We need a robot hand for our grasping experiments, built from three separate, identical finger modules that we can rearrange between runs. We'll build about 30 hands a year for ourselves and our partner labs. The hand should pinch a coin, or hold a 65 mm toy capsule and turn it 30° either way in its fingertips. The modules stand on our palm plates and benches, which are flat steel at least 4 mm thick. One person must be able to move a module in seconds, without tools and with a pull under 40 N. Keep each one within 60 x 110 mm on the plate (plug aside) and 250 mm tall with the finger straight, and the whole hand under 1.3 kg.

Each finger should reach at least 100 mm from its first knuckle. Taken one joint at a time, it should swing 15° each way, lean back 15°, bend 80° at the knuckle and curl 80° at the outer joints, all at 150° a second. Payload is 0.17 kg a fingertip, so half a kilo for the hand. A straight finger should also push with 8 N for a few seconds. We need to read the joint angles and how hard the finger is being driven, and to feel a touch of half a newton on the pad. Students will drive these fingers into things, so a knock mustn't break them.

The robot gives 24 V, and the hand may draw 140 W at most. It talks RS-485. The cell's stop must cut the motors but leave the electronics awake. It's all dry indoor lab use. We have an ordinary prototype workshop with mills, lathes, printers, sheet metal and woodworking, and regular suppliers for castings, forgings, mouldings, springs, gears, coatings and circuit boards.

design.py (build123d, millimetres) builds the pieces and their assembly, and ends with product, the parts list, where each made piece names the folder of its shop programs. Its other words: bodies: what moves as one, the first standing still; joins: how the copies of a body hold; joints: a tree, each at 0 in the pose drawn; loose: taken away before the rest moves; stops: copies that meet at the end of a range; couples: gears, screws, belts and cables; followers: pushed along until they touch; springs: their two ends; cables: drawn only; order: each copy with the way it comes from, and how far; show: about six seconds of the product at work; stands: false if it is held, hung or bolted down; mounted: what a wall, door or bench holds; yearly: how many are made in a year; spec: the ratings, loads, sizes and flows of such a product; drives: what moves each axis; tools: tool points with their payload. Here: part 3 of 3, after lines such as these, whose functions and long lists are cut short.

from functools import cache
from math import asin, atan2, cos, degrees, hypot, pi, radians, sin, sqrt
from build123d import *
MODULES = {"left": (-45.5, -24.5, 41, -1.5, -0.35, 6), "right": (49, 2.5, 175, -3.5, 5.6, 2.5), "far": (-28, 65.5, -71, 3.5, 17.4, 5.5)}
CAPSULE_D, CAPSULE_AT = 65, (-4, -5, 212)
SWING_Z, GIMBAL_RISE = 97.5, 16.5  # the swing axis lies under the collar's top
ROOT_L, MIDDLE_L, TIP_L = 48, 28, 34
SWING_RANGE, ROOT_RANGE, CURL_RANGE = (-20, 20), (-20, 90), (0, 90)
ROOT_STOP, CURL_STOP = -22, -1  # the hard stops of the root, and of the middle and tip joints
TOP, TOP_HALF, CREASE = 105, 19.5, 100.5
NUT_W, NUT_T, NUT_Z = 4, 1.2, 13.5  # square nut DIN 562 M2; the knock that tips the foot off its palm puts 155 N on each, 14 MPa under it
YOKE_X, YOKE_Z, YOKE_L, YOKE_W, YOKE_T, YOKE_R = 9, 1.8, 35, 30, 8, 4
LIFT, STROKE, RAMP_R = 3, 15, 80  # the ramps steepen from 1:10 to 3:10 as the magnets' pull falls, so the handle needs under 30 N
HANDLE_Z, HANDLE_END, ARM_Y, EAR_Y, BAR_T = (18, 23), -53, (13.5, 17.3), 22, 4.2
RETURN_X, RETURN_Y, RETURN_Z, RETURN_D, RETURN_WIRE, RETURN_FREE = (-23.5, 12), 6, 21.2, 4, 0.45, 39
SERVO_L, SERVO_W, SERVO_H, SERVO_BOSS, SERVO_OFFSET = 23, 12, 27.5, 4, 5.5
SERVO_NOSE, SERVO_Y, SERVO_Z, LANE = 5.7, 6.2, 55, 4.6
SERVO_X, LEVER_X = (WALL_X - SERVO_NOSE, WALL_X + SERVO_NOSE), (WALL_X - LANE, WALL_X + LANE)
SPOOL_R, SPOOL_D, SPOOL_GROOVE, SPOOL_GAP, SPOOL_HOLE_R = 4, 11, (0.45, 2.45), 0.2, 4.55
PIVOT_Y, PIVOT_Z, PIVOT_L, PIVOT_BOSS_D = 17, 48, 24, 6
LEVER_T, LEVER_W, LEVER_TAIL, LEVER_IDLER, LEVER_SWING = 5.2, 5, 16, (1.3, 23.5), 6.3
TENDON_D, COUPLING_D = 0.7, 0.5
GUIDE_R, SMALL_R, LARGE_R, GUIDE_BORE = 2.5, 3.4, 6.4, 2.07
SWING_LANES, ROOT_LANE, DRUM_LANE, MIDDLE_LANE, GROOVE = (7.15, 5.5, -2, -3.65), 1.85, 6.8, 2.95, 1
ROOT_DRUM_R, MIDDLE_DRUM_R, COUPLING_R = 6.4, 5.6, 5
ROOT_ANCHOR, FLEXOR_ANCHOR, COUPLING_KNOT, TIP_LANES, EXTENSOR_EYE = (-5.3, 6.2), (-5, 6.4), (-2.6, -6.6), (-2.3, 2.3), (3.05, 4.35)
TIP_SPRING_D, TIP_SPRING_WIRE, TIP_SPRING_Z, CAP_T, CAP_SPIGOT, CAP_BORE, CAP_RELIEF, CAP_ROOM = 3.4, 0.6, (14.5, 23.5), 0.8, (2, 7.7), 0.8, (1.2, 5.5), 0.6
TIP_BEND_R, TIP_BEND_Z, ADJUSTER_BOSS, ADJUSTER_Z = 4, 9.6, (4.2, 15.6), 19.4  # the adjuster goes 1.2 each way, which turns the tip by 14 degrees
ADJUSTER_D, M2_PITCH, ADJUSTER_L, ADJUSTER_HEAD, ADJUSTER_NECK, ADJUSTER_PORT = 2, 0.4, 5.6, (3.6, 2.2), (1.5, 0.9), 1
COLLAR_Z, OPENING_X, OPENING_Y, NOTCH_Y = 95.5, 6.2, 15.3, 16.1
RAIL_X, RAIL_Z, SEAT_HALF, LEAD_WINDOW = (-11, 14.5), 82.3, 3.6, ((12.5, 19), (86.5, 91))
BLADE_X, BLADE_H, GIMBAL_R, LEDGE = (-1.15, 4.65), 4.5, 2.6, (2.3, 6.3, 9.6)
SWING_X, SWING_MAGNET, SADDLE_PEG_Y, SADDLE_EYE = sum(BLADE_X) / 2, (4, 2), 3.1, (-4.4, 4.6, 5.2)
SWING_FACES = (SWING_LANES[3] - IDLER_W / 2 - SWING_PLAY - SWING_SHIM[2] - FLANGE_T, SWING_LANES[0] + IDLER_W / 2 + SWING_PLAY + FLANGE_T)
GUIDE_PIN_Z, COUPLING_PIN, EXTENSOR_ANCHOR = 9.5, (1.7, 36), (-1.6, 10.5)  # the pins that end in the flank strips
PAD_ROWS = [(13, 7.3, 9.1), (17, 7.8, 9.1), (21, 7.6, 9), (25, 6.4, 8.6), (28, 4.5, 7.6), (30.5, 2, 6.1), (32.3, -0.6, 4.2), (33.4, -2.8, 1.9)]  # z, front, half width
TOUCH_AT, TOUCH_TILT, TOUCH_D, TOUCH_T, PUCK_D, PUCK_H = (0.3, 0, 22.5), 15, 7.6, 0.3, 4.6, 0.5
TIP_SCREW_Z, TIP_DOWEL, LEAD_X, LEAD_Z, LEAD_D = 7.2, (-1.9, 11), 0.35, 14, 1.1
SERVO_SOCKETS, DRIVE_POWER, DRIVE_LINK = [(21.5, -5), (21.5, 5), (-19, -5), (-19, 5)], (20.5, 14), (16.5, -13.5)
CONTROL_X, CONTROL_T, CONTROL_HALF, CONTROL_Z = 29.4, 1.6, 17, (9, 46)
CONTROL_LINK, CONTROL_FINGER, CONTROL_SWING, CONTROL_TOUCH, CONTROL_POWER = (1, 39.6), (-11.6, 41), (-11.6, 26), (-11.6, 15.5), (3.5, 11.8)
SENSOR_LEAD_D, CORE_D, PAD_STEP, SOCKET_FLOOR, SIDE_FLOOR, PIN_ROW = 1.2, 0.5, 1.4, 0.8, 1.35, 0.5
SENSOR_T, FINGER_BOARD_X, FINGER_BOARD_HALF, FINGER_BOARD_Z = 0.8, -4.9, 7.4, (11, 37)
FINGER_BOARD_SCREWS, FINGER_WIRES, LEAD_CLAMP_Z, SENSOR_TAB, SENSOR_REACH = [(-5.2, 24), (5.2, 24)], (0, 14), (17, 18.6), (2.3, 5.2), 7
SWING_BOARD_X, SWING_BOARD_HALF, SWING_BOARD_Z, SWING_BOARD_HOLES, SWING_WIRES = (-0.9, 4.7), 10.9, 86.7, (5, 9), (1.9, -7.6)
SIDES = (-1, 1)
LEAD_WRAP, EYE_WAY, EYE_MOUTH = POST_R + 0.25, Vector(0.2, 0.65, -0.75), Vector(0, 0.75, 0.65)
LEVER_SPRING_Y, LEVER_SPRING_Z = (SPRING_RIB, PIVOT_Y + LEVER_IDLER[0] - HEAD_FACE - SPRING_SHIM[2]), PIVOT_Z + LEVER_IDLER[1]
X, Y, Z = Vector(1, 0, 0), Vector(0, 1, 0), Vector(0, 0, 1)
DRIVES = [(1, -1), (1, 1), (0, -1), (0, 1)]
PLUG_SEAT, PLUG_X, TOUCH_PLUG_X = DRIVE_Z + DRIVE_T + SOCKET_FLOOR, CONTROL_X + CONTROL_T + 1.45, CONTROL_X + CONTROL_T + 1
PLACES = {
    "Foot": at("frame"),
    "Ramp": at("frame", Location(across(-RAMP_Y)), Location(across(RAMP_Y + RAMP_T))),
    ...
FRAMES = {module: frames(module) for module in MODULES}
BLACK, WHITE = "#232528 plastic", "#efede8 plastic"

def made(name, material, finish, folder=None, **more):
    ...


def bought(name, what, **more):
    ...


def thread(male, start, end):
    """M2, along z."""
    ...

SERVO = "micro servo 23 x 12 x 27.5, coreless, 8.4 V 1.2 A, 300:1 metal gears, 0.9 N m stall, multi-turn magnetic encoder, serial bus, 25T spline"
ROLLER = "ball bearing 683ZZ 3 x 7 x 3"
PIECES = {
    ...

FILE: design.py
    **made("Pull handle", "PA12", BLACK), **made("White pull handle", "PA12", WHITE, "pull_handle"),
    **{k: v for name in ("Deck", "Frame", "Servo plate", "Tension lever", "Collar", "Saddle", "Root core", "Middle core", "Tip core", "Pad carrier") for k, v in made(name, "PA12", BLACK).items()},
    **{k: v for name in ("Front shell", "Back shell", "Root front cover", "Root back cover", "Middle front cover", "Middle back cover", "Nail") for k, v in made(name, "PA12", WHITE).items()},
    **made("Yoke", "mild steel S235", "nickel"),
    **made("Ramp", "stainless steel 304", "stainless steel"),
    **{k: v for name in ("Handle spring", "Lever spring", "Tip spring") for k, v in made(name, "spring steel", "spring steel").items()},
    **{k: v for name in ("Guide idler", "Small idler", "Large idler", "Lever idler") for k, v in made(name, "phosphor bronze", "phosphor bronze").items()},
    **made("Spring cap", "brass C360", "brass"), **made("Tendon adjuster", "brass C360", "brass", threads=[thread(True, -ADJUSTER_L, -ADJUSTER_NECK[1])]),
    **made("Spool", "stainless steel 303", "stainless steel"), **made("Gimbal", "aluminium 6061-T6", "black anodised"),
    **made("Root shaft", "stainless steel 420", "stainless steel"), **made("Finger shaft", "stainless steel 420", "stainless steel"),
    **made("Root studs", "rubber NBR", "black rubber"), **made("Middle studs", "rubber NBR", "black rubber"), **made("Tip pad", "rubber NBR", "black rubber"),
    **{k: v for name in ("Controller", "Drive board", "Finger board", "Swing board") for k, v in made(name, "FR4", "green plastic").items()},
    **bought("Servo case", SERVO, finish=BLACK, grams=18.5),
    **bought("Servo output", SERVO, finish="steel", material="steel", grams=1.5),
    **{k: v for name, size, grams in (("Long bush", "3 x 4.5 x 4, flange 7", 0.4), ("Short bush", "3 x 4.5 x 3, flange 7", 0.33), ("Spool bush", "6 x 7 x 3, flange 8", 0.3),
                                       ("Idler bush", "3 x 4.5 x 3", 0.2))
       for k, v in bought(name, f"PTFE-lined bronze plain bearing {size}", finish="phosphor bronze", material="phosphor bronze", grams=grams).items()},
    **bought("Roller inner ring", ROLLER, finish="steel", material="steel", grams=0.15), **bought("Roller outer ring", ROLLER, finish="steel", material="steel", grams=0.3),
    **bought("Holding magnet", "MAGNET 14x2"), **bought("Lever magnet", "MAGNET 3x2"), **bought("Swing magnet", "MAGNET 4x2"),
    **bought("Ring magnet", "neodymium ring magnet 8 x 3.5 x 1.5, diametric", finish="nickel", material="neodymium", grams=0.45),
    **bought("Touch sensor", "force sensor, resistive film 7.6 mm, 0.2 to 20 N, 3.3 V 1 mA, self-adhesive, with soldered leads", finish=BLACK, material="PET", grams=0.1),
    **bought("Yoke pin", "ISO2338 3x16"), **bought("Swing shaft", "hardened dowel pin ISO 8734, 3 m6 x 22", finish="steel", material="bearing steel 100Cr6"),
    **bought("Pivot pin", "steel pin 3 x 24, knurled in the middle", finish="steel", material="steel"),
    **{k: v for name, size in (("Idler pin", "3 x 7"), ("Guide pin", "2 x 22"), ("Root anchor pin", "2 x 5"), ("Coupling pin", "1.5 x 12"), ("Flexor pin", "2 x 12"),
                               ("Extensor pin", "2 x 9"), ("Nail dowel", "2 x 16"))
       for k, v in bought(name, f"hardened steel pin {size}, knurled at one end", finish="steel", material="steel").items()},
    **bought("Spring shim", "steel shim ring 5.5 x 9 x 0.6", finish="steel", material="steel"), **bought("Swing shim", "steel shim ring DIN 988, 3 x 6 x 0.3", finish="steel", material="steel"),
    **{k: v for name in ("Frame nut", "Adjuster nut") for k, v in bought(name, "square nut DIN 562 M2", finish="zinc steel", material="steel", threads=[thread(False, 0, NUT_T)]).items()},
    **bought("Frame screw", "ISO4762 M2x12"), **bought("Swing screw", "ISO4026 M2.5x3"),
    **bought("Insert", "INSERT M2x4"), **bought("Foot screw", "ISO4762 M2x8"), **bought("Shaft screw", "ISO4762 M2x4", finish="blackened steel"),
    **bought("Deck screw", "TAPPING 2.2x13"), **bought("Controller screw", "TAPPING 2x6"), **bought("Servo screw", "TAPPING 2x6"),
    **bought("Plate screw", "TAPPING 2x8"), **bought("Collar screw", "TAPPING 2x8"),
    **bought("Board screw", "TAPPING 1.7x6"), **bought("Tip screw", "TAPPING 1.7x13", finish="blackened steel"),
    **{k: v for name, poles, pitch in (("Servo", 3, 2), ("Power", 2, 2), ("Link", 8, 1), ("Sensor", 4, 1), ("Touch", 2, 1.5))
       for k, v in bought(f"{name} plug", f"keyed crimp plug, {poles} poles, {pitch} mm pitch", finish=WHITE, material="PA6", grams=0.1).items()},
    **bought("Capsule", "toy capsule 65 mm", finish="#f09a30 clear plastic", material="PP", grams=10, prop=True),
}
COLOURED = {("Foot", "left"): "Foot-1", ("Foot", "right"): "Foot-2", ("Foot", "far"): "White foot-1",
            ("Pull handle", "left"): "White pull handle-1", ("Pull handle", "right"): "Pull handle-1", ("Pull handle", "far"): "White pull handle-2"}

class Module:
    """Names, places and ways of one module, for the product's lists."""

    def __init__(self, name):
        self.name, self.index, self.frames = name, list(MODULES).index(name), FRAMES[name]

    def copy(self, piece, k=1):
        return COLOURED.get((piece, self.name)) or f"{piece}-{self.index * len(PLACES[piece]) + k}"

    def own(self, word):
        return word if word == "frame" else f"{self.name} {word}"

    def point(self, body, p):
        return [round(v, 3) for v in (self.frames[body] * Pos(*p)).position]

    def way(self, body, v):
        return [round(c, 6) for c in (self.frames[body] * Pos(*v)).position - self.frames[body].position]

    def bodies(self):
        found = {}
        for piece, places in PLACES.items():
            for k, (body, _) in enumerate(places, 1):
                found.setdefault(self.own(body), []).append(self.copy(piece, k))
        del found["frame"]
        return found

    def joins(self):
        def pairs(how, piece, numbers, host, host_numbers=None):
            return [[self.copy(piece, k), self.copy(host, h), how] for k, h in zip(numbers, host_numbers or [1] * 8)]

        one, two, four = (1,), (1, 2), (1, 2, 3, 4)
        return [
            *pairs("glue", "Ramp", two, "Foot"), *pairs("glue", "Holding magnet", four, "Yoke"),
            *pairs("press", "Yoke pin", (*four, 5, 6), "Yoke"), *pairs("press", "Roller inner ring", four, "Yoke pin", four),
            # the inserts are melted in with a hot tip, not pressed cold
            *pairs("press", "Insert", two, "Back shell"), *pairs("press", "Insert", (3, 4), "Front shell"),
            *pairs("press", "Pivot pin", two, "Frame"), *pairs("press", "Spool bush", two, "Frame"),
            *pairs("press", "Idler pin", four, "Tension lever", four), *pairs("press", "Idler bush", four, "Lever idler", four), *pairs("glue", "Lever magnet", four, "Tension lever", four),
            *pairs("press", "Long bush", two, "Frame"), *pairs("glue", "Swing magnet", one, "Gimbal"), *pairs("glue", "Saddle", one, "Gimbal"),
            *pairs("press", "Long bush", (3, 4), "Root core"), *pairs("press", "Short bush", two, "Middle core"), *pairs("press", "Short bush", (3, 4), "Tip core"),
            # a ring magnet's poles may point any way: its sensor reads the whole turn, and takes its zero at the joint's stop
            *pairs("glue", "Ring magnet", one, "Saddle"), *pairs("glue", "Ring magnet", (2,), "Middle core"),
            *pairs("press", "Guide pin", one, "Root core"), *pairs("press", "Root anchor pin", two, "Root core"), *pairs("press", "Coupling pin", one, "Root core"),
            *pairs("press", "Flexor pin", one, "Middle core"), *pairs("press", "Extensor pin", one, "Middle core"),
            *pairs("snap", "Root front cover", one, "Root core"), *pairs("snap", "Root back cover", one, "Root core"),
            *pairs("snap", "Middle front cover", one, "Middle core"), *pairs("snap", "Middle back cover", one, "Middle core"),
            *pairs("glue", "Touch sensor", one, "Tip core"), *pairs("glue", "Pad carrier", one, "Tip pad"), *pairs("glue", "Tip pad", one, "Tip core"), *pairs("press", "Nail dowel", one, "Tip core"),
        ]

    def joint(self, name, on_body, moves, axis, span=None, drawn=0, kind="hinge", **more):
        reach = {"range": [span[0] - drawn, span[1] - drawn]} if span else {}
        return {"name": self.own(name), "type": kind, "on": self.own(on_body), "moves": self.own(moves),
                "at": self.point(moves, (0, 0, 0)), "axis": self.way(moves, axis), **reach, **more}

    def joints(self):
        swing, root, curl = MODULES[self.name][3:]
        # each range holds alone; the controller narrows swing and curl at a full root bend, and keeps the fingers apart
        return [
            self.joint("swing", "frame", "gimbal", X, SWING_RANGE, swing),
            self.joint("root", "gimbal", "root link", Y, ROOT_RANGE, root),
            self.joint("middle", "root link", "middle link", Y, CURL_RANGE, curl),
            self.joint("tip", "middle link", "tip link", Y, CURL_RANGE, curl),
            *[self.joint(f"spool {k}", "frame", f"spool {k}", Z) for k in (1, 2, 3, 4)],
            *[self.joint(f"lever {k}", "frame", f"lever {k}", X, (0, LEVER_SWING), holds_by="load") for k in (1, 2, 3, 4)],
            self.joint("pull", "frame", "handle", -X, (0, STROKE), kind="slide", holds_by="hand", at=self.point("handle", (YOKE_X, 0, HANDLE_Z[0]))),
            self.joint("lift", "handle", "yoke", Z, (0, LIFT), kind="slide", at=self.point("yoke", (0, 0, YOKE_T))),
            *[self.joint(f"roller {k}", "yoke", f"roller {k}", Z) for k in (1, 2, 3, 4)],
        ]

    def stops(self):
        root, curl = MODULES[self.name][4:]
        return [*[{"joint": self.own(f"lever {k}"), "at": angle, "between": [self.copy("Tension lever", k), self.copy("Frame")]} for k in (1, 2, 3, 4) for angle in (0, LEVER_SWING)],
                *[{"joint": self.own("pull"), "at": travel, "between": [self.copy("Yoke"), self.copy("Foot")]} for travel in (0, STROKE)],
                {"joint": self.own("root"), "at": ROOT_STOP - root, "between": [self.copy("Root core"), self.copy("Gimbal")]},
                {"joint": self.own("middle"), "at": CURL_STOP - curl, "between": [self.copy("Middle core"), self.copy("Root core")]},
                {"joint": self.own("tip"), "at": CURL_STOP - curl, "between": [self.copy("Tip core"), self.copy("Middle core")]}]

    def followers(self):
        # the magnets hold all four rollers on the ramps; one is named
        return [{"joint": self.own("lift"), "between": [self.copy("Roller outer ring"), self.copy("Ramp")], "toward": -1}]

    def couples(self):
        """Each spool takes up what its tendon's joints give; the sign of a turn follows from the side that the tendon leaves on."""
        def tied(k, joint, radius):
            row, side = DRIVES[k - 1]
            return {"follows": self.own(f"spool {k}"), "drive": self.own(joint), "ratio": radius / SPOOL_R * side * (1 if row else -1), "cable": True}

        # spools 1 and 2 each follow swing and root, spools 3 and 4 swing, root and middle; one joint is named for each
        return [tied(1, "root", ROOT_DRUM_R), tied(2, "swing", LARGE_R), tied(3, "middle", MIDDLE_DRUM_R), tied(4, "middle", -MIDDLE_DRUM_R),
                {"follows": self.own("tip"), "drive": self.own("middle"), "ratio": 1, "cable": True}]

    def drives(self):
        """A servo gives 0.3 N m for long and 0.9 at stall; the tendon way passes 85% of it to the root and 80% to the middle joint."""
        def drive(joint, k, gain, shared):
            return {"joint": self.own(joint), "by": [self.copy("Servo case", k), self.copy("Servo output", k)], "with": self.own(shared),
                    "rated": round(0.3 * gain, 2), "peak": round(0.9 * gain, 2), "speed": 150}

        # two servos share each axis, and one is named; the root's rating is for bending, and it opens with 0.43 N m
        return [drive("swing", 2, 0.85 * LARGE_R / SPOOL_R, "root"), drive("root", 1, 0.85 * 2 * ROOT_DRUM_R / SPOOL_R, "swing"), drive("middle", 3, 0.8 * MIDDLE_DRUM_R / SPOOL_R, "root")]

    def springs(self):
        z = LEVER_SPRING_Z
        return [*[{"copy": self.copy("Handle spring", k), "from": ["frame", self.point("frame", (RETURN_X[0], s * RETURN_Y, RETURN_Z))],
                   "to": [self.own("handle"), self.point("frame", (RETURN_X[1], s * RETURN_Y, RETURN_Z))]} for k, s in enumerate(SIDES, 1)],
                *[{"copy": self.copy("Lever spring", k), "from": ["frame", self.point("frame", (LEVER_X[row], s * LEVER_SPRING_Y[0], z))],
                   "to": [self.own(f"lever {k}"), self.point("frame", (LEVER_X[row], s * LEVER_SPRING_Y[1], z))]} for k, (row, s) in enumerate(DRIVES, 1)]]

    def cables(self):
        return [{"d": d, "finish": finish, "through": [[self.own(body), self.point(frame, p), self.way(frame, Vector(v).normalized())] for body, frame, p, v in stations]}
                for d, finish, stations in cable_ways()]

    def order(self):
        def put(piece, numbers=(1,), way=None, travel=20, body="frame", **more):
            return {"put": [self.copy(piece, k) for k in numbers], **({"from": self.way(body, way), "travel": travel} if way else {}), **more}

        def group(name, *steps):
            return {"group": self.own(name), "steps": list(steps)}

        def fit(name, way, travel, body="frame"):
            return {"put": ["@" + self.own(name)], "from": self.way(body, way), "travel": travel}

        def bushes(piece, first, axis, body):
            return [put(piece, [k], axis * s, 12, body) for k, s in enumerate(SIDES, first)]

        # the shaft screws go in with thread locker
        def shaft(piece, k, screw, body):
            return [put(piece, [k], Y, 30, body), put("Shaft screw", [screw], -Y, 10, body), put("Shaft screw", [screw + 1], Y, 10, body)]

        def front(link, body):
            return [put(f"{link} studs", way=X, travel=6, body=body), put(f"{link} front cover", way=X, travel=14, body=body)]

        def steer(piece, k, body, *path):
            return {"put": [self.copy(piece, k)], "path": [self.way(body, v) for v in path]}

        def roller(k):
            return {"put": [self.copy("Roller inner ring", k), self.copy("Roller outer ring", k)], "from": self.way(f"roller {k}", -Z), "travel": 8}

        def servo(k):
            return group(f"servo {k}", {"put": [self.copy("Servo case", k), self.copy("Servo output", k)]}, put("Spool", [k], Z, 10, f"spool {k}"))

        def wheel(k):
            return group(f"wheel {k}", put("Lever idler", [k]), put("Idler bush", [k], X, 6, f"lever {k}"))

        def lever(k):
            body = f"lever {k}"
            return group(body, put("Tension lever", [k]), fit(f"wheel {k}", Y, 12, body), put("Idler pin", [k], X, 10, body),
                         put("Lever magnet", [k], -Z, 6, body), put("Spring shim", [k], -Y, 6, body), put("Lever spring", [k], -Y, 10, body))

        def row(way, first, plate):
            """Levers, plate and servos of one row."""
            return [*[fit(f"lever {k}", way, 22) for k in (first, first + 1)], put("Servo plate", [plate], way, 20), put("Plate screw", range(3 * plate - 2, 3 * plate + 1), way, 12),
                    *[fit(f"servo {k}", way, 30) for k in (first, first + 1)], put("Servo screw", range(2 * first - 1, 2 * first + 3), way, 10)]

        # The tendons' eyes are laid in and pinned while the links' backs are open; the lines hang down through the gimbal. Each is laid over its lever, led out through
        # the servo plate's window and knotted to its spool in the hand; the servo winds it in as it goes home, and finds its place on the journal before its screws are tightened.
        # Both coupling tendons are fastened in the root link first, and their free ends threaded through the tip. Once the links are joined, the front one is knotted behind
        # its adjuster and the back one behind its cap, with the spring drawn to length. After 200 cycles of running in, the adjuster is turned with a 1 mm pin until tip and
        # middle joint reach their stops together, and secured with removable thread locker; with the nail off it can be set again at any time.
        two, four = (1, 2), (1, 2, 3, 4)
        return [
            group("magnet yoke", put("Yoke"), put("Yoke pin", two, -Y, 18), put("Yoke pin", (3, 4), Y, 18), put("Yoke pin", (5, 6), Z, 10),
                  *map(roller, four), put("Holding magnet", four, -Z, 8)),
            group("mount", put("Foot"), *[steer("Ramp", k, "frame", -s * Y * 8, Z * 30) for k, s in enumerate(SIDES, 1)], fit("magnet yoke", Z, 30),
                  put("Pull handle", way=Z), put("Handle spring", two, Z, 10), put("Deck", way=Z, travel=20),
                  put("Drive board", way=Z), put("Deck screw", four, Z), put("Controller", way=X), put("Controller screw", two, X, 10),
                  put("Power plug", way=Z), put("Link plug", two, Z)),
            *[part(k) for part in (wheel, lever, servo) for k in four],
            group("root saddle", put("Saddle"), steer("Ring magnet", 1, "gimbal", Y * ROOT_LANE, Z * 14), put("Small idler", (3, 4), Z, 14, "gimbal")),
            group("swing unit", put("Gimbal"), put("Swing magnet", way=-Z, travel=6, body="gimbal")),
            group("pad", put("Tip pad"), put("Pad carrier", way=-X, travel=12, body="tip link")),
            group("fingertip", put("Tip core"), *bushes("Short bush", 3, Y, "tip link"), put("Adjuster nut", way=-X, travel=8, body="tip link"),
                  put("Tendon adjuster", way=Z, travel=18, body="tip link"), put("Touch sensor", way=X, travel=8, body="tip link"), fit("pad", X, 14, "tip link")),
            group("outer links", put("Middle core"), steer("Ring magnet", 2, "middle link", -Y * 2, -Z * 12), *bushes("Short bush", 1, Y, "middle link"),
                  put("Flexor pin", way=-Y, body="middle link"), put("Extensor pin", way=-Y, body="middle link"),
                  put("Middle back cover", way=-X, travel=14, body="middle link"), fit("fingertip", Z, 20, "tip link"), *shaft("Finger shaft", 2, 5, "middle link")),
            group("finger", put("Root core"), *bushes("Long bush", 3, Y, "root link"), put("Guide idler", two, -X, 14, "root link"), put("Guide pin", way=Y, travel=26, body="root link"),
                  *[put("Root anchor pin", [k], s * Y, 12, "root link") for k, s in enumerate(SIDES, 1)], put("Coupling pin", way=-Y, travel=16, body="root link"),
                  put("Finger board", way=-X, travel=8, body="root link"), put("Board screw", two, -X, 10, "root link"),
                  put("Root back cover", way=-X, travel=14, body="root link"), fit("outer links", Z, 20, "root link"), *shaft("Finger shaft", 1, 3, "root link"),
                  *front("Root", "root link"), *front("Middle", "middle link"),
                  put("Tip spring", way=-X, travel=10, body="tip link"), put("Spring cap", way=Z, travel=16, body="tip link"),
                  put("Nail", way=-X, travel=10, body="tip link"), put("Nail dowel", way=Y, body="tip link"), put("Tip screw", way=X, travel=16, body="tip link")),
            # gimbal, idlers and shim go down between the swing bushes on a short slave pin, which the swing shaft pushes out
            group("drive unit", put("Frame"), put("Spool bush", two, X, 20), put("Pivot pin", two, X, 28), put("Swing board", way=Z, travel=22), put("Board screw", [3], Z, 22),
                  *[steer("Long bush", k, "frame", -s * X * 4, Z * 20) for k, s in enumerate(SIDES, 1)], fit("swing unit", Z, 25),
                  *[put(piece, [k], Z, 25) for piece, k in (("Large idler", 2), ("Large idler", 1), ("Small idler", 1), ("Small idler", 2), ("Swing shim", 1))],
                  put("Swing shaft", way=-X, travel=28), put("Swing screw", way=Z, body="gimbal"), fit("root saddle", Z, 25, "gimbal"),
                  put("Collar", way=Z, travel=30), put("Collar screw", four, Z, 20),
                  fit("finger", Z, 20, "root link"), *shaft("Root shaft", 1, 1, "gimbal"), *row(X, 1, 1), *row(-X, 3, 2),
                  put("Frame nut", (1, 3), Y, 8), put("Frame nut", (2, 4), -Y, 8)),
            group("front cover", put("Front shell"), put("Insert", (3, 4), -Z, 8)),
            group("back cover", put("Back shell"), put("Insert", two, -Z, 8)),
            group("module", {"put": ["@" + self.own("mount")]}, fit("drive unit", Z, 50),
                  put("Frame screw", four, -Z, 18),
                  *[steer("Servo plug", k, "frame", Z * 7, Y * 40 * side) for k, (_, side) in enumerate(DRIVES, 1)],
                  put("Sensor plug", two, -Y), put("Touch plug", way=-Y), fit("front cover", X, 35),
                  {"put": ["@" + self.own("back cover")], "path": [self.way("frame", v) for v in (-X * 3, Z * 24, -X * 50)]}, put("Foot screw", four, -Z, 14)),
            fit("module", -X, 80),
        ]


def wrapped(circles):
    """A taut line round circles (u, v, radius), each on its left if the radius is positive: for each circle its points and headings."""
    headings = [atan2(b[1] - a[1], b[0] - a[0]) - asin((b[2] - a[2]) / hypot(b[0] - a[0], b[1] - a[1])) for a, b in zip(circles, circles[1:])]
    found = []
    for (u, v, r), come, go in zip(circles, headings[:1] + headings, headings + headings[-1:]):
        turn = (go - come + 0.5) % (2 * pi) - 0.5 if r > 0 else 0.5 - (come - go + 0.5) % (2 * pi) if r < 0 else (go - come + pi) % (2 * pi) - pi
        steps = int(abs(turn) / 0.8) + 1 if r and abs(turn) > 0.1 else 0
        angles = [come + turn * k / steps for k in range(steps + 1)] if steps else [come + turn / 2]
        found.append([(u + r * sin(a), v - r * cos(a), cos(a), sin(a)) for a in angles])
    return found


def toward(pin, radius, last):
    """The station at which a line that comes from the last one meets its eye on a pin."""
    way = (Vector(*pin) - Vector(*last[:2])).normalized()
    return (pin[0] - way.X * radius, pin[1] - way.Y * radius, way.X, way.Y)


def tendon(k):
    """From spool k round its lever's idler and across to the far side of a swing idler; then up the finger to its pin."""
    row, side = DRIVES[k - 1]
    lane, up, eye = SWING_LANES[k - 1], -side, 1 + TENDON_D / 2
    ahead = up * (DRUM_LANE if row else ROOT_LANE)
    spool, lever, swing, _ = wrapped([(side * SERVO_Y, SERVO_Z, side * SPOOL_R), (side * (PIVOT_Y + LEVER_IDLER[0]), LEVER_SPRING_Z, side * SMALL_R),
                                      (0, SWING_Z, up * (LARGE_R if row else SMALL_R)), (ahead, SWING_Z + GIMBAL_RISE, 0)])
    stations = [(f"spool {k}", "frame", (LEVER_X[row], side * SERVO_Y, SERVO_Z - SPOOL_R), side * Y)]
    for body, x, points in (("frame", LEVER_X[row], spool), (f"lever {k}", LEVER_X[row], lever), ("frame", lane, swing[:1])):
        stations += [(body, "frame", (x, y, z), (0, dy, dz)) for y, z, dy, dz in points]
    stations += [("gimbal", "gimbal", (lane, y, z - SWING_Z), (0, dy, dz)) for y, z, dy, dz in swing[-1:]]
    if row:
        stations.append(("gimbal", "gimbal", (ROOT_DRUM_R, ahead, GIMBAL_RISE), Z))
        drum = wrapped([(ROOT_DRUM_R, -GIMBAL_RISE, 0), (0, 0, ROOT_DRUM_R), (*ROOT_ANCHOR, 0)])[1]
        return stations + [("root link", "root link", (x, ahead, z), (dx, 0, dz)) for x, z, dx, dz in (drum[-1], toward(ROOT_ANCHOR, eye, drum[-1]))]
    x, z = FLEXOR_ANCHOR if up > 0 else EXTENSOR_ANCHOR
    _, idler, guide, drum, _ = wrapped([(-SMALL_R, -GIMBAL_RISE, 0), (0, 0, -SMALL_R), (0, GUIDE_PIN_Z, GUIDE_R), (0, ROOT_L, up * MIDDLE_DRUM_R), (x, ROOT_L + z, 0)])
    end, anchor = toward((x, ROOT_L + z), eye, drum[-1]), MIDDLE_LANE if up > 0 else -sum(EXTENSOR_EYE) / 2
    stations.append(("gimbal", "gimbal", (-SMALL_R, ahead, GIMBAL_RISE), Z))
    stations += [("root link", "root link", (x, ahead, z), (dx, 0, dz)) for x, z, dx, dz in idler[-1:] + guide]
    stations += [("root link", "root link", (x, up * MIDDLE_LANE, z), (dx, 0, dz)) for x, z, dx, dz in drum[:1]]
    return stations + [("middle link", "middle link", (x, y, z - ROOT_L), (dx, 0, dz)) for y, (x, z, dx, dz) in ((up * MIDDLE_LANE, drum[-1]), (anchor, end))]


def coupling(side):
    """Crosses inside the middle link, from the root link's fixed drum to the tip's. The front one (side 1) bears the grip and ends behind the adjuster; the back one ends behind the spring's cap."""
    y, lane, r = side * COUPLING_D * 0.55, TIP_LANES[side > 0], side * COUPLING_R
    if side > 0:
        start, bend = (COUPLING_PIN[0], COUPLING_PIN[1] - ROOT_L), (TIP_BEND_R - COUPLING_R, MIDDLE_L + TIP_BEND_Z, -TIP_BEND_R)
        (first,), fixed, drum, nose, (last,) = wrapped([(*start, 0), (0, 0, -r), (0, MIDDLE_L, r), bend, (-COUPLING_R, MIDDLE_L + ADJUSTER_Z + ADJUSTER_HEAD[1], 0)])
        first, drum = (*toward(start, 0.75 + COUPLING_D / 2, fixed[0])[:2], *first[2:]), drum + nose
    else:
        (first,), fixed, drum, (last,) = wrapped([(*COUPLING_KNOT, 0), (0, 0, -r), (0, MIDDLE_L, r), (-COUPLING_R, MIDDLE_L + TIP_SPRING_Z[1] + CAP_T, 0)])
    return ([("root link", "root link", (x, y, z + ROOT_L), (dx, 0, dz)) for x, z, dx, dz in (first, *fixed[:-1])]
            + [("middle link", "middle link", (x, v, z), (dx, 0, dz)) for v, (x, z, dx, dz) in ((0, fixed[-1]), (lane, drum[0]))]
            + [("tip link", "tip link", (x, lane, z - MIDDLE_L), (dx, 0, dz)) for x, z, dx, dz in (*drum[1:], last)])


def run(body, *stations):
    return [(body, body, *station) for station in stations]


def lead(d, colours, stations):
    """Cores side by side; each station ends with the step from one core to the next."""
    middle = (len(colours) - 1) / 2
    return [(d, f"{colour} plastic", [(body, frame, Vector(p) + Vector(step) * (k - middle), v) for body, frame, p, v, step in stations]) for k, colour in enumerate(colours)]


def twisted(body, pads, way, stations, socket):
    """The four cores of a sensor lead, from their solder pads, twisted together, to their contacts in the plug."""
    cores = []
    for k, (colour, pad) in enumerate(zip(("black", "red", "yellow", "white"), pads)):
        turn = Rot(0, 0, 90 * k) * Pos((SENSOR_LEAD_D - CORE_D) / 2, 0, 0)
        middle = [(link, frame, (Location(Plane(origin=p, z_dir=v, x_dir=Vector(v).cross(Vector(3, 2, 1)))) * turn).position, v) for link, frame, p, v in stations]
        cores.append((CORE_D, f"{colour} plastic", [*run(body, (pad, way)), *middle, *run("frame", *to_controller(socket, PLUG_X, 3.3, 1.5 - k))]))
    return cores


def to_controller(socket, x, length, shift=0.0):
    """Round the controller's -y edge into a side-entry plug."""
    y, z = socket[0] - SIDE_FLOOR, socket[1] + shift
    return [((x - 3.8, -21.4, z + 2.6), (1, 0, -0.9)), ((x, y - length, z), Y)]


def cable_ways():
    face, top, window = PLUG_X, PLUG_SEAT, sum(LEAD_WINDOW[1]) / 2
    ways = [(d, "#d8d2b8 plastic", way(k)) for d, way, numbers in ((TENDON_D, tendon, (1, 2, 3, 4)), (COUPLING_D, coupling, SIDES)) for k in numbers]
    # The touch sensor's two blue leads are bonded under the pad and run outside, along the flanks. They slide in the collar's notches,
    # and below each hangs a loop with 12 mm to spare, of which a full swing draws 6.
    for s in SIDES:
        ways.append((LEAD_D, "#1772c4 plastic", [
            *run("tip link", ((1.1, s * 0.7, TOUCH_AT[2] - TOUCH_D / 2), (-0.2, 0, -1)), ((0.6, s * 0.9, LEAD_Z + 2.6), (-0.2, s * 0.2, -1)), ((LEAD_X, s * 4.4, LEAD_Z), s * Y),
                 ((LEAD_X, s * 8.6, LEAD_Z - 0.1), (0, s, -0.1)), ((0.4, s * 12.4, 9.6), (0, s * 0.1, -1))),
            *run("middle link", ((0.3, s * 13.2, MIDDLE_L), -Z), ((-1, s * 13.3, 13), (-0.1, 0, -1))),
            *run("root link", ((-2.6, s * 13.4, ROOT_L - 2), (-0.03, 0, -1)), ((-1.8, s * 13.6, 24), (0.05, 0, -1))),
            *run("gimbal", ((0, s * 14.6, GIMBAL_RISE), (0, s * 0.05, -1))),
            *run("frame", ((0, s * NOTCH_Y, TOP), -Z), ((0, s * NOTCH_Y, COLLAR_Z), -Z), ((-3.2, s * 17.2, 86), -Z), ((0.6, s * 17.5, 82), X), ((4.7, s * 17.5, 85.4), (0.3, 0, 1)),
                 ((SWING_FACES[1], s * 17.5, window), X), ((RAIL_X[1], s * 17.5, window), X),
                 *([((21.5, 9, 87), (0.2, -1, -0.2)), ((22.5, -12, 82), (0, -1, -0.5))] if s > 0 else []),
                 ((23.5 + s * 0.7, -21, 70), -Z), ((24.6 + s * 0.7, -21.5, 27), -Z), *to_controller(CONTROL_TOUCH, TOUCH_PLUG_X, 4.5, s * 0.75))]))
    # The finger board's four-core lead is clamped under the board and clipped in the saddle's slit eye, between two shrunk-on collars. Board, lead and plug
    # go in and come out as one harness: the plug passes beside the gimbal and through the frame's window. Between clamp and eye it winds on the saddle's groove,
    # 11 mm over the root's range, out of a loop that rolls in the root link; a second loop under the gimbal takes the swing's 5 mm.
    back, eye, (u, v) = FINGER_BOARD_X + SENSOR_LEAD_D / 2, Vector(SADDLE_EYE), FINGER_WIRES
    ways += twisted("root link", [(back - 0.3, u + s * PAD_STEP, v + t * PAD_STEP) for s, t in ((1, 1), (-1, 1), (-1, -1), (1, -1))], Z, [
        *run("root link", ((back, 0, LEAD_CLAMP_Z[1]), Z), ((back, 0, 25), Z), ((0.2, 0, 29.5), X), ((4.7, 0, 25), -Z), ((4.7, 0, 20.5), -Z), ((1.2, 0, 14.8), (-1, 0, -0.8)),
             ((-2.5, 0, GUIDE_PIN_Z + 0.9), (-0.3, 0, -1)), ((-4.15, 0, 5), (-0.33, 0, -1))),
        *run("gimbal", ((-LEAD_WRAP, 0, GIMBAL_RISE), -Z), ((-5.4, 1, 10.3), (0, 0.4, -1)), (eye, EYE_WAY), ((-3.8, 6.9, -0.5), -Z), ((-3.8, 6.9, -BLADE_H), -Z)),
        *run("frame", ((-3.6, 9.8, 87), (0.1, 0.9, -1)), ((1.4, 14.2, 84), (1, 0.3, 0)), ((SWING_FACES[1], 14.5, window), (1, 0, 0.2)), ((RAIL_X[1] + 1, 14.3, window), (1, -0.1, 0)),
             ((25.5, 3, 85), (0.1, -1, -0.2)), ((26, -12, 80), (0, -1, -0.6)), ((26, -19, 66), -Z), ((26, -20, 50), -Z))], CONTROL_FINGER)
    (u, v), z = SWING_WIRES, SWING_BOARD_Z + SENSOR_T + 0.3
    ways += twisted("frame", [(u + s * PAD_STEP, v + t * PAD_STEP, z) for s, t in ((-1, -1), (1, -1), (1, 1), (-1, 1))], -Y, run(
        "frame", ((SWING_FACES[1], -14.5, window - 0.7), X), ((RAIL_X[1] + 1, -14.5, window - 0.7), X), ((21, -16, 82), (0, -0.3, -1)), ((21, -18.5, 60), -Z),
        ((26.6, -20, 35), (0.1, 0, -1))), CONTROL_SWING)
    # servo leads, and the power and signal links between the two boards
    for (row, side), (x, y) in zip(DRIVES, SERVO_SOCKETS):
        tail = SERVO_X[row] + (SERVO_H - 4 - 7 * row) * (1 if row else -1)
        ways += lead(0.9, ("brown", "red", "orange"), run("frame", ((tail, side * SERVO_Y, SERVO_Z + SERVO_OFFSET - SERVO_L / 2), -Z, Y), ((x - PIN_ROW, y, top + 9), -Z, 2 * Y), ((x - PIN_ROW, y, top), -Z, 2 * Y)))
    ways += lead(1.3, ("black", "red"), run(
        "frame", ((CONTROL_X, *CONTROL_POWER), -X, Y * 4.6), ((CONTROL_X - 4, CONTROL_POWER[0], 15.8), Z, Y * 4.6), ((CONTROL_X - 1.2, 4.5, 24.5), Z, Y * 2), ((CONTROL_X - 1.2, 5, 30), Z, Y * 1.4),
        ((25, 11, top + 12), (-1, 0.6, 0), (-0.7, 1.2, 0)), *[((DRIVE_POWER[0], DRIVE_POWER[1] + PIN_ROW, z), -Z, -2 * X) for z in (top + 6.8, top)]))
    return ways + [(1, "grey plastic", run(
        "frame", ((face, CONTROL_LINK[0], CONTROL_LINK[1] + SIDE_FLOOR + 3.3), Z), ((face - 3.4, CONTROL_LINK[0], CONTROL_Z[1] + 1.7), -X),
        ((24, -8, 44), (-0.5, -1, -0.5)), ((19.4, -14, 38.6), (-1, -0.2, -0.5)), ((DRIVE_LINK[0], DRIVE_LINK[1] - PIN_ROW, top + 4), -Z)))]


HAND = [Module(name) for name in MODULES]
# The capsule's rise and turn, and the swing, root and middle angles at which the left, right and far finger hold it there
GRIPS = {(0, 0): [angles[3:] for angles in MODULES.values()],
         (-4, 20): [(4.5, -11.5, 20), (2.5, -4.5, 19), (10, 13.5, 14)],
         (-6, 40): [(10.5, -13, 22), (8, -1.5, 20), (15.5, 20.5, 10)],
         (-6, 0): [(-1.5, -14, 25), (-3.5, -9.5, 24), (4, 5, 23)],
         (-6, -20): [(-7, -9, 23), (-10, -8, 22), (-3, 5, 23)],
         (-6, -40): [(-12, 0.5, 18), (-16, -2.5, 17), (-9.5, 8, 22)],
         (-10, 0): [(-1.5, -19.5, 33), (-4, -16, 33), (4, 5, 23)]}


def handling(*grips):
    """The fingers roll the capsule from grip to grip."""
    steps = []
    for rise, turn in grips:
        move = {"capsule.slide": rise, "capsule.turn": turn}
        for name, angles in zip(MODULES, GRIPS[rise, turn]):
            move.update({f"{name} {joint}": round(angle - drawn, 2) for joint, angle, drawn in zip(("swing", "root", "middle"), angles, MODULES[name][3:])})
        steps.append({"move": move, "seconds": 0.6, "steady": True})
    return steps


def gathered(part):
    return [item for module in HAND for item in part(module)]


product = {
    "name": "Modular tendon finger hand",
    "yearly": 30,
    "pieces": PIECES,
    # the three housings are separate, and only the steel palm makes them one body
    "bodies": {"frame": ["Foot-1"], **{body: copies for module in HAND for body, copies in module.bodies().items()}, "capsule": ["Capsule-1"]},
    "joins": gathered(Module.joins),
    # the capsule has no guide: the friction of the three pads holds it, and they roll it along and about this axis
    "joints": gathered(Module.joints) + [{"name": "capsule", "type": "turn-slide", "on": "frame", "moves": "capsule", "at": list(CAPSULE_AT), "axis": [0, 0, 1], "range": [-10, 60], "loose": True}],
    "stops": gathered(Module.stops),
    "followers": gathered(Module.followers),
    "couples": gathered(Module.couples),
    "drives": gathered(Module.drives),
    "springs": gathered(Module.springs),
    "tools": [{"on": module.copy("Tip pad"), "at": module.point("tip link", (PAD_ROWS[2][1], 0, PAD_ROWS[2][0])), "payload_kg": 0.17} for module in HAND],
    # Each module has its own supply and stop, at the five-pole Datamate socket in the front shell's corner (3 A a pole, 500 matings); plug and latches stay outside the wall.
    #   24 V motor rail, 2 A fuse: plug pin 1, through the cell's stop button, then the red and black pair to the drive board.
    #   8.4 V, 5 A: step-down converter on the drive board, for the four servos (1.2 A each at stall).
    #   3.3 V, 0.15 A: step-down converter on the controller, from plug pin 2 (24 V, not cut by the stop) or the service socket; it also feeds the drive board's Hall sensors, 10 mA each.
    #   Servos: driver and encoder in each case; supply and half-duplex bus come by their three-core leads from the drive board's four sockets.
    #   Tendon tension: four Hall sensors on the drive board, by the grey eight-way ribbon to the controller's analogue inputs.
    #   The ribbon carries their four signals, their 3.3 V, ground and the servos' bus; one core is spare.
    #   Joint angles: three-axis Hall sensors on one I2C bus, each read as the direction of 7 to 15 mT, which turns one way over the whole range.
    #   Root and middle: two on the finger board, by a four-core lead through saddle and frame. Swing: one on the swing board, by another.
    #   Touch sensor: the two blue leads, to a divider on the controller. Commands: RS-485 on plug pins 4 and 5. There are no brakes or fans.
    "cables": gathered(Module.cables),
    "order": gathered(Module.order) + [{"put": ["Capsule-1"], "from": [0, 0, 1], "travel": 60}],
    "show": handling((-4, 20), (-6, 40), (-4, 20), (-6, 0), (-6, -20), (-6, -40), (-6, -20), (-10, 0), (-6, 0), (0, 0)),
    "stands": False,
    # nothing is bolted: each foot is held on a steel palm or bench by its magnets
    "mounted": [module.copy("Foot") for module in HAND],
    "spec": {"grams": 1150, "volts": 24, "watts": 140,
             "work": [{"drive": "left pull", "by": "hand", "out": "left lift", "travel": LIFT, "newtons": 220}]},
}
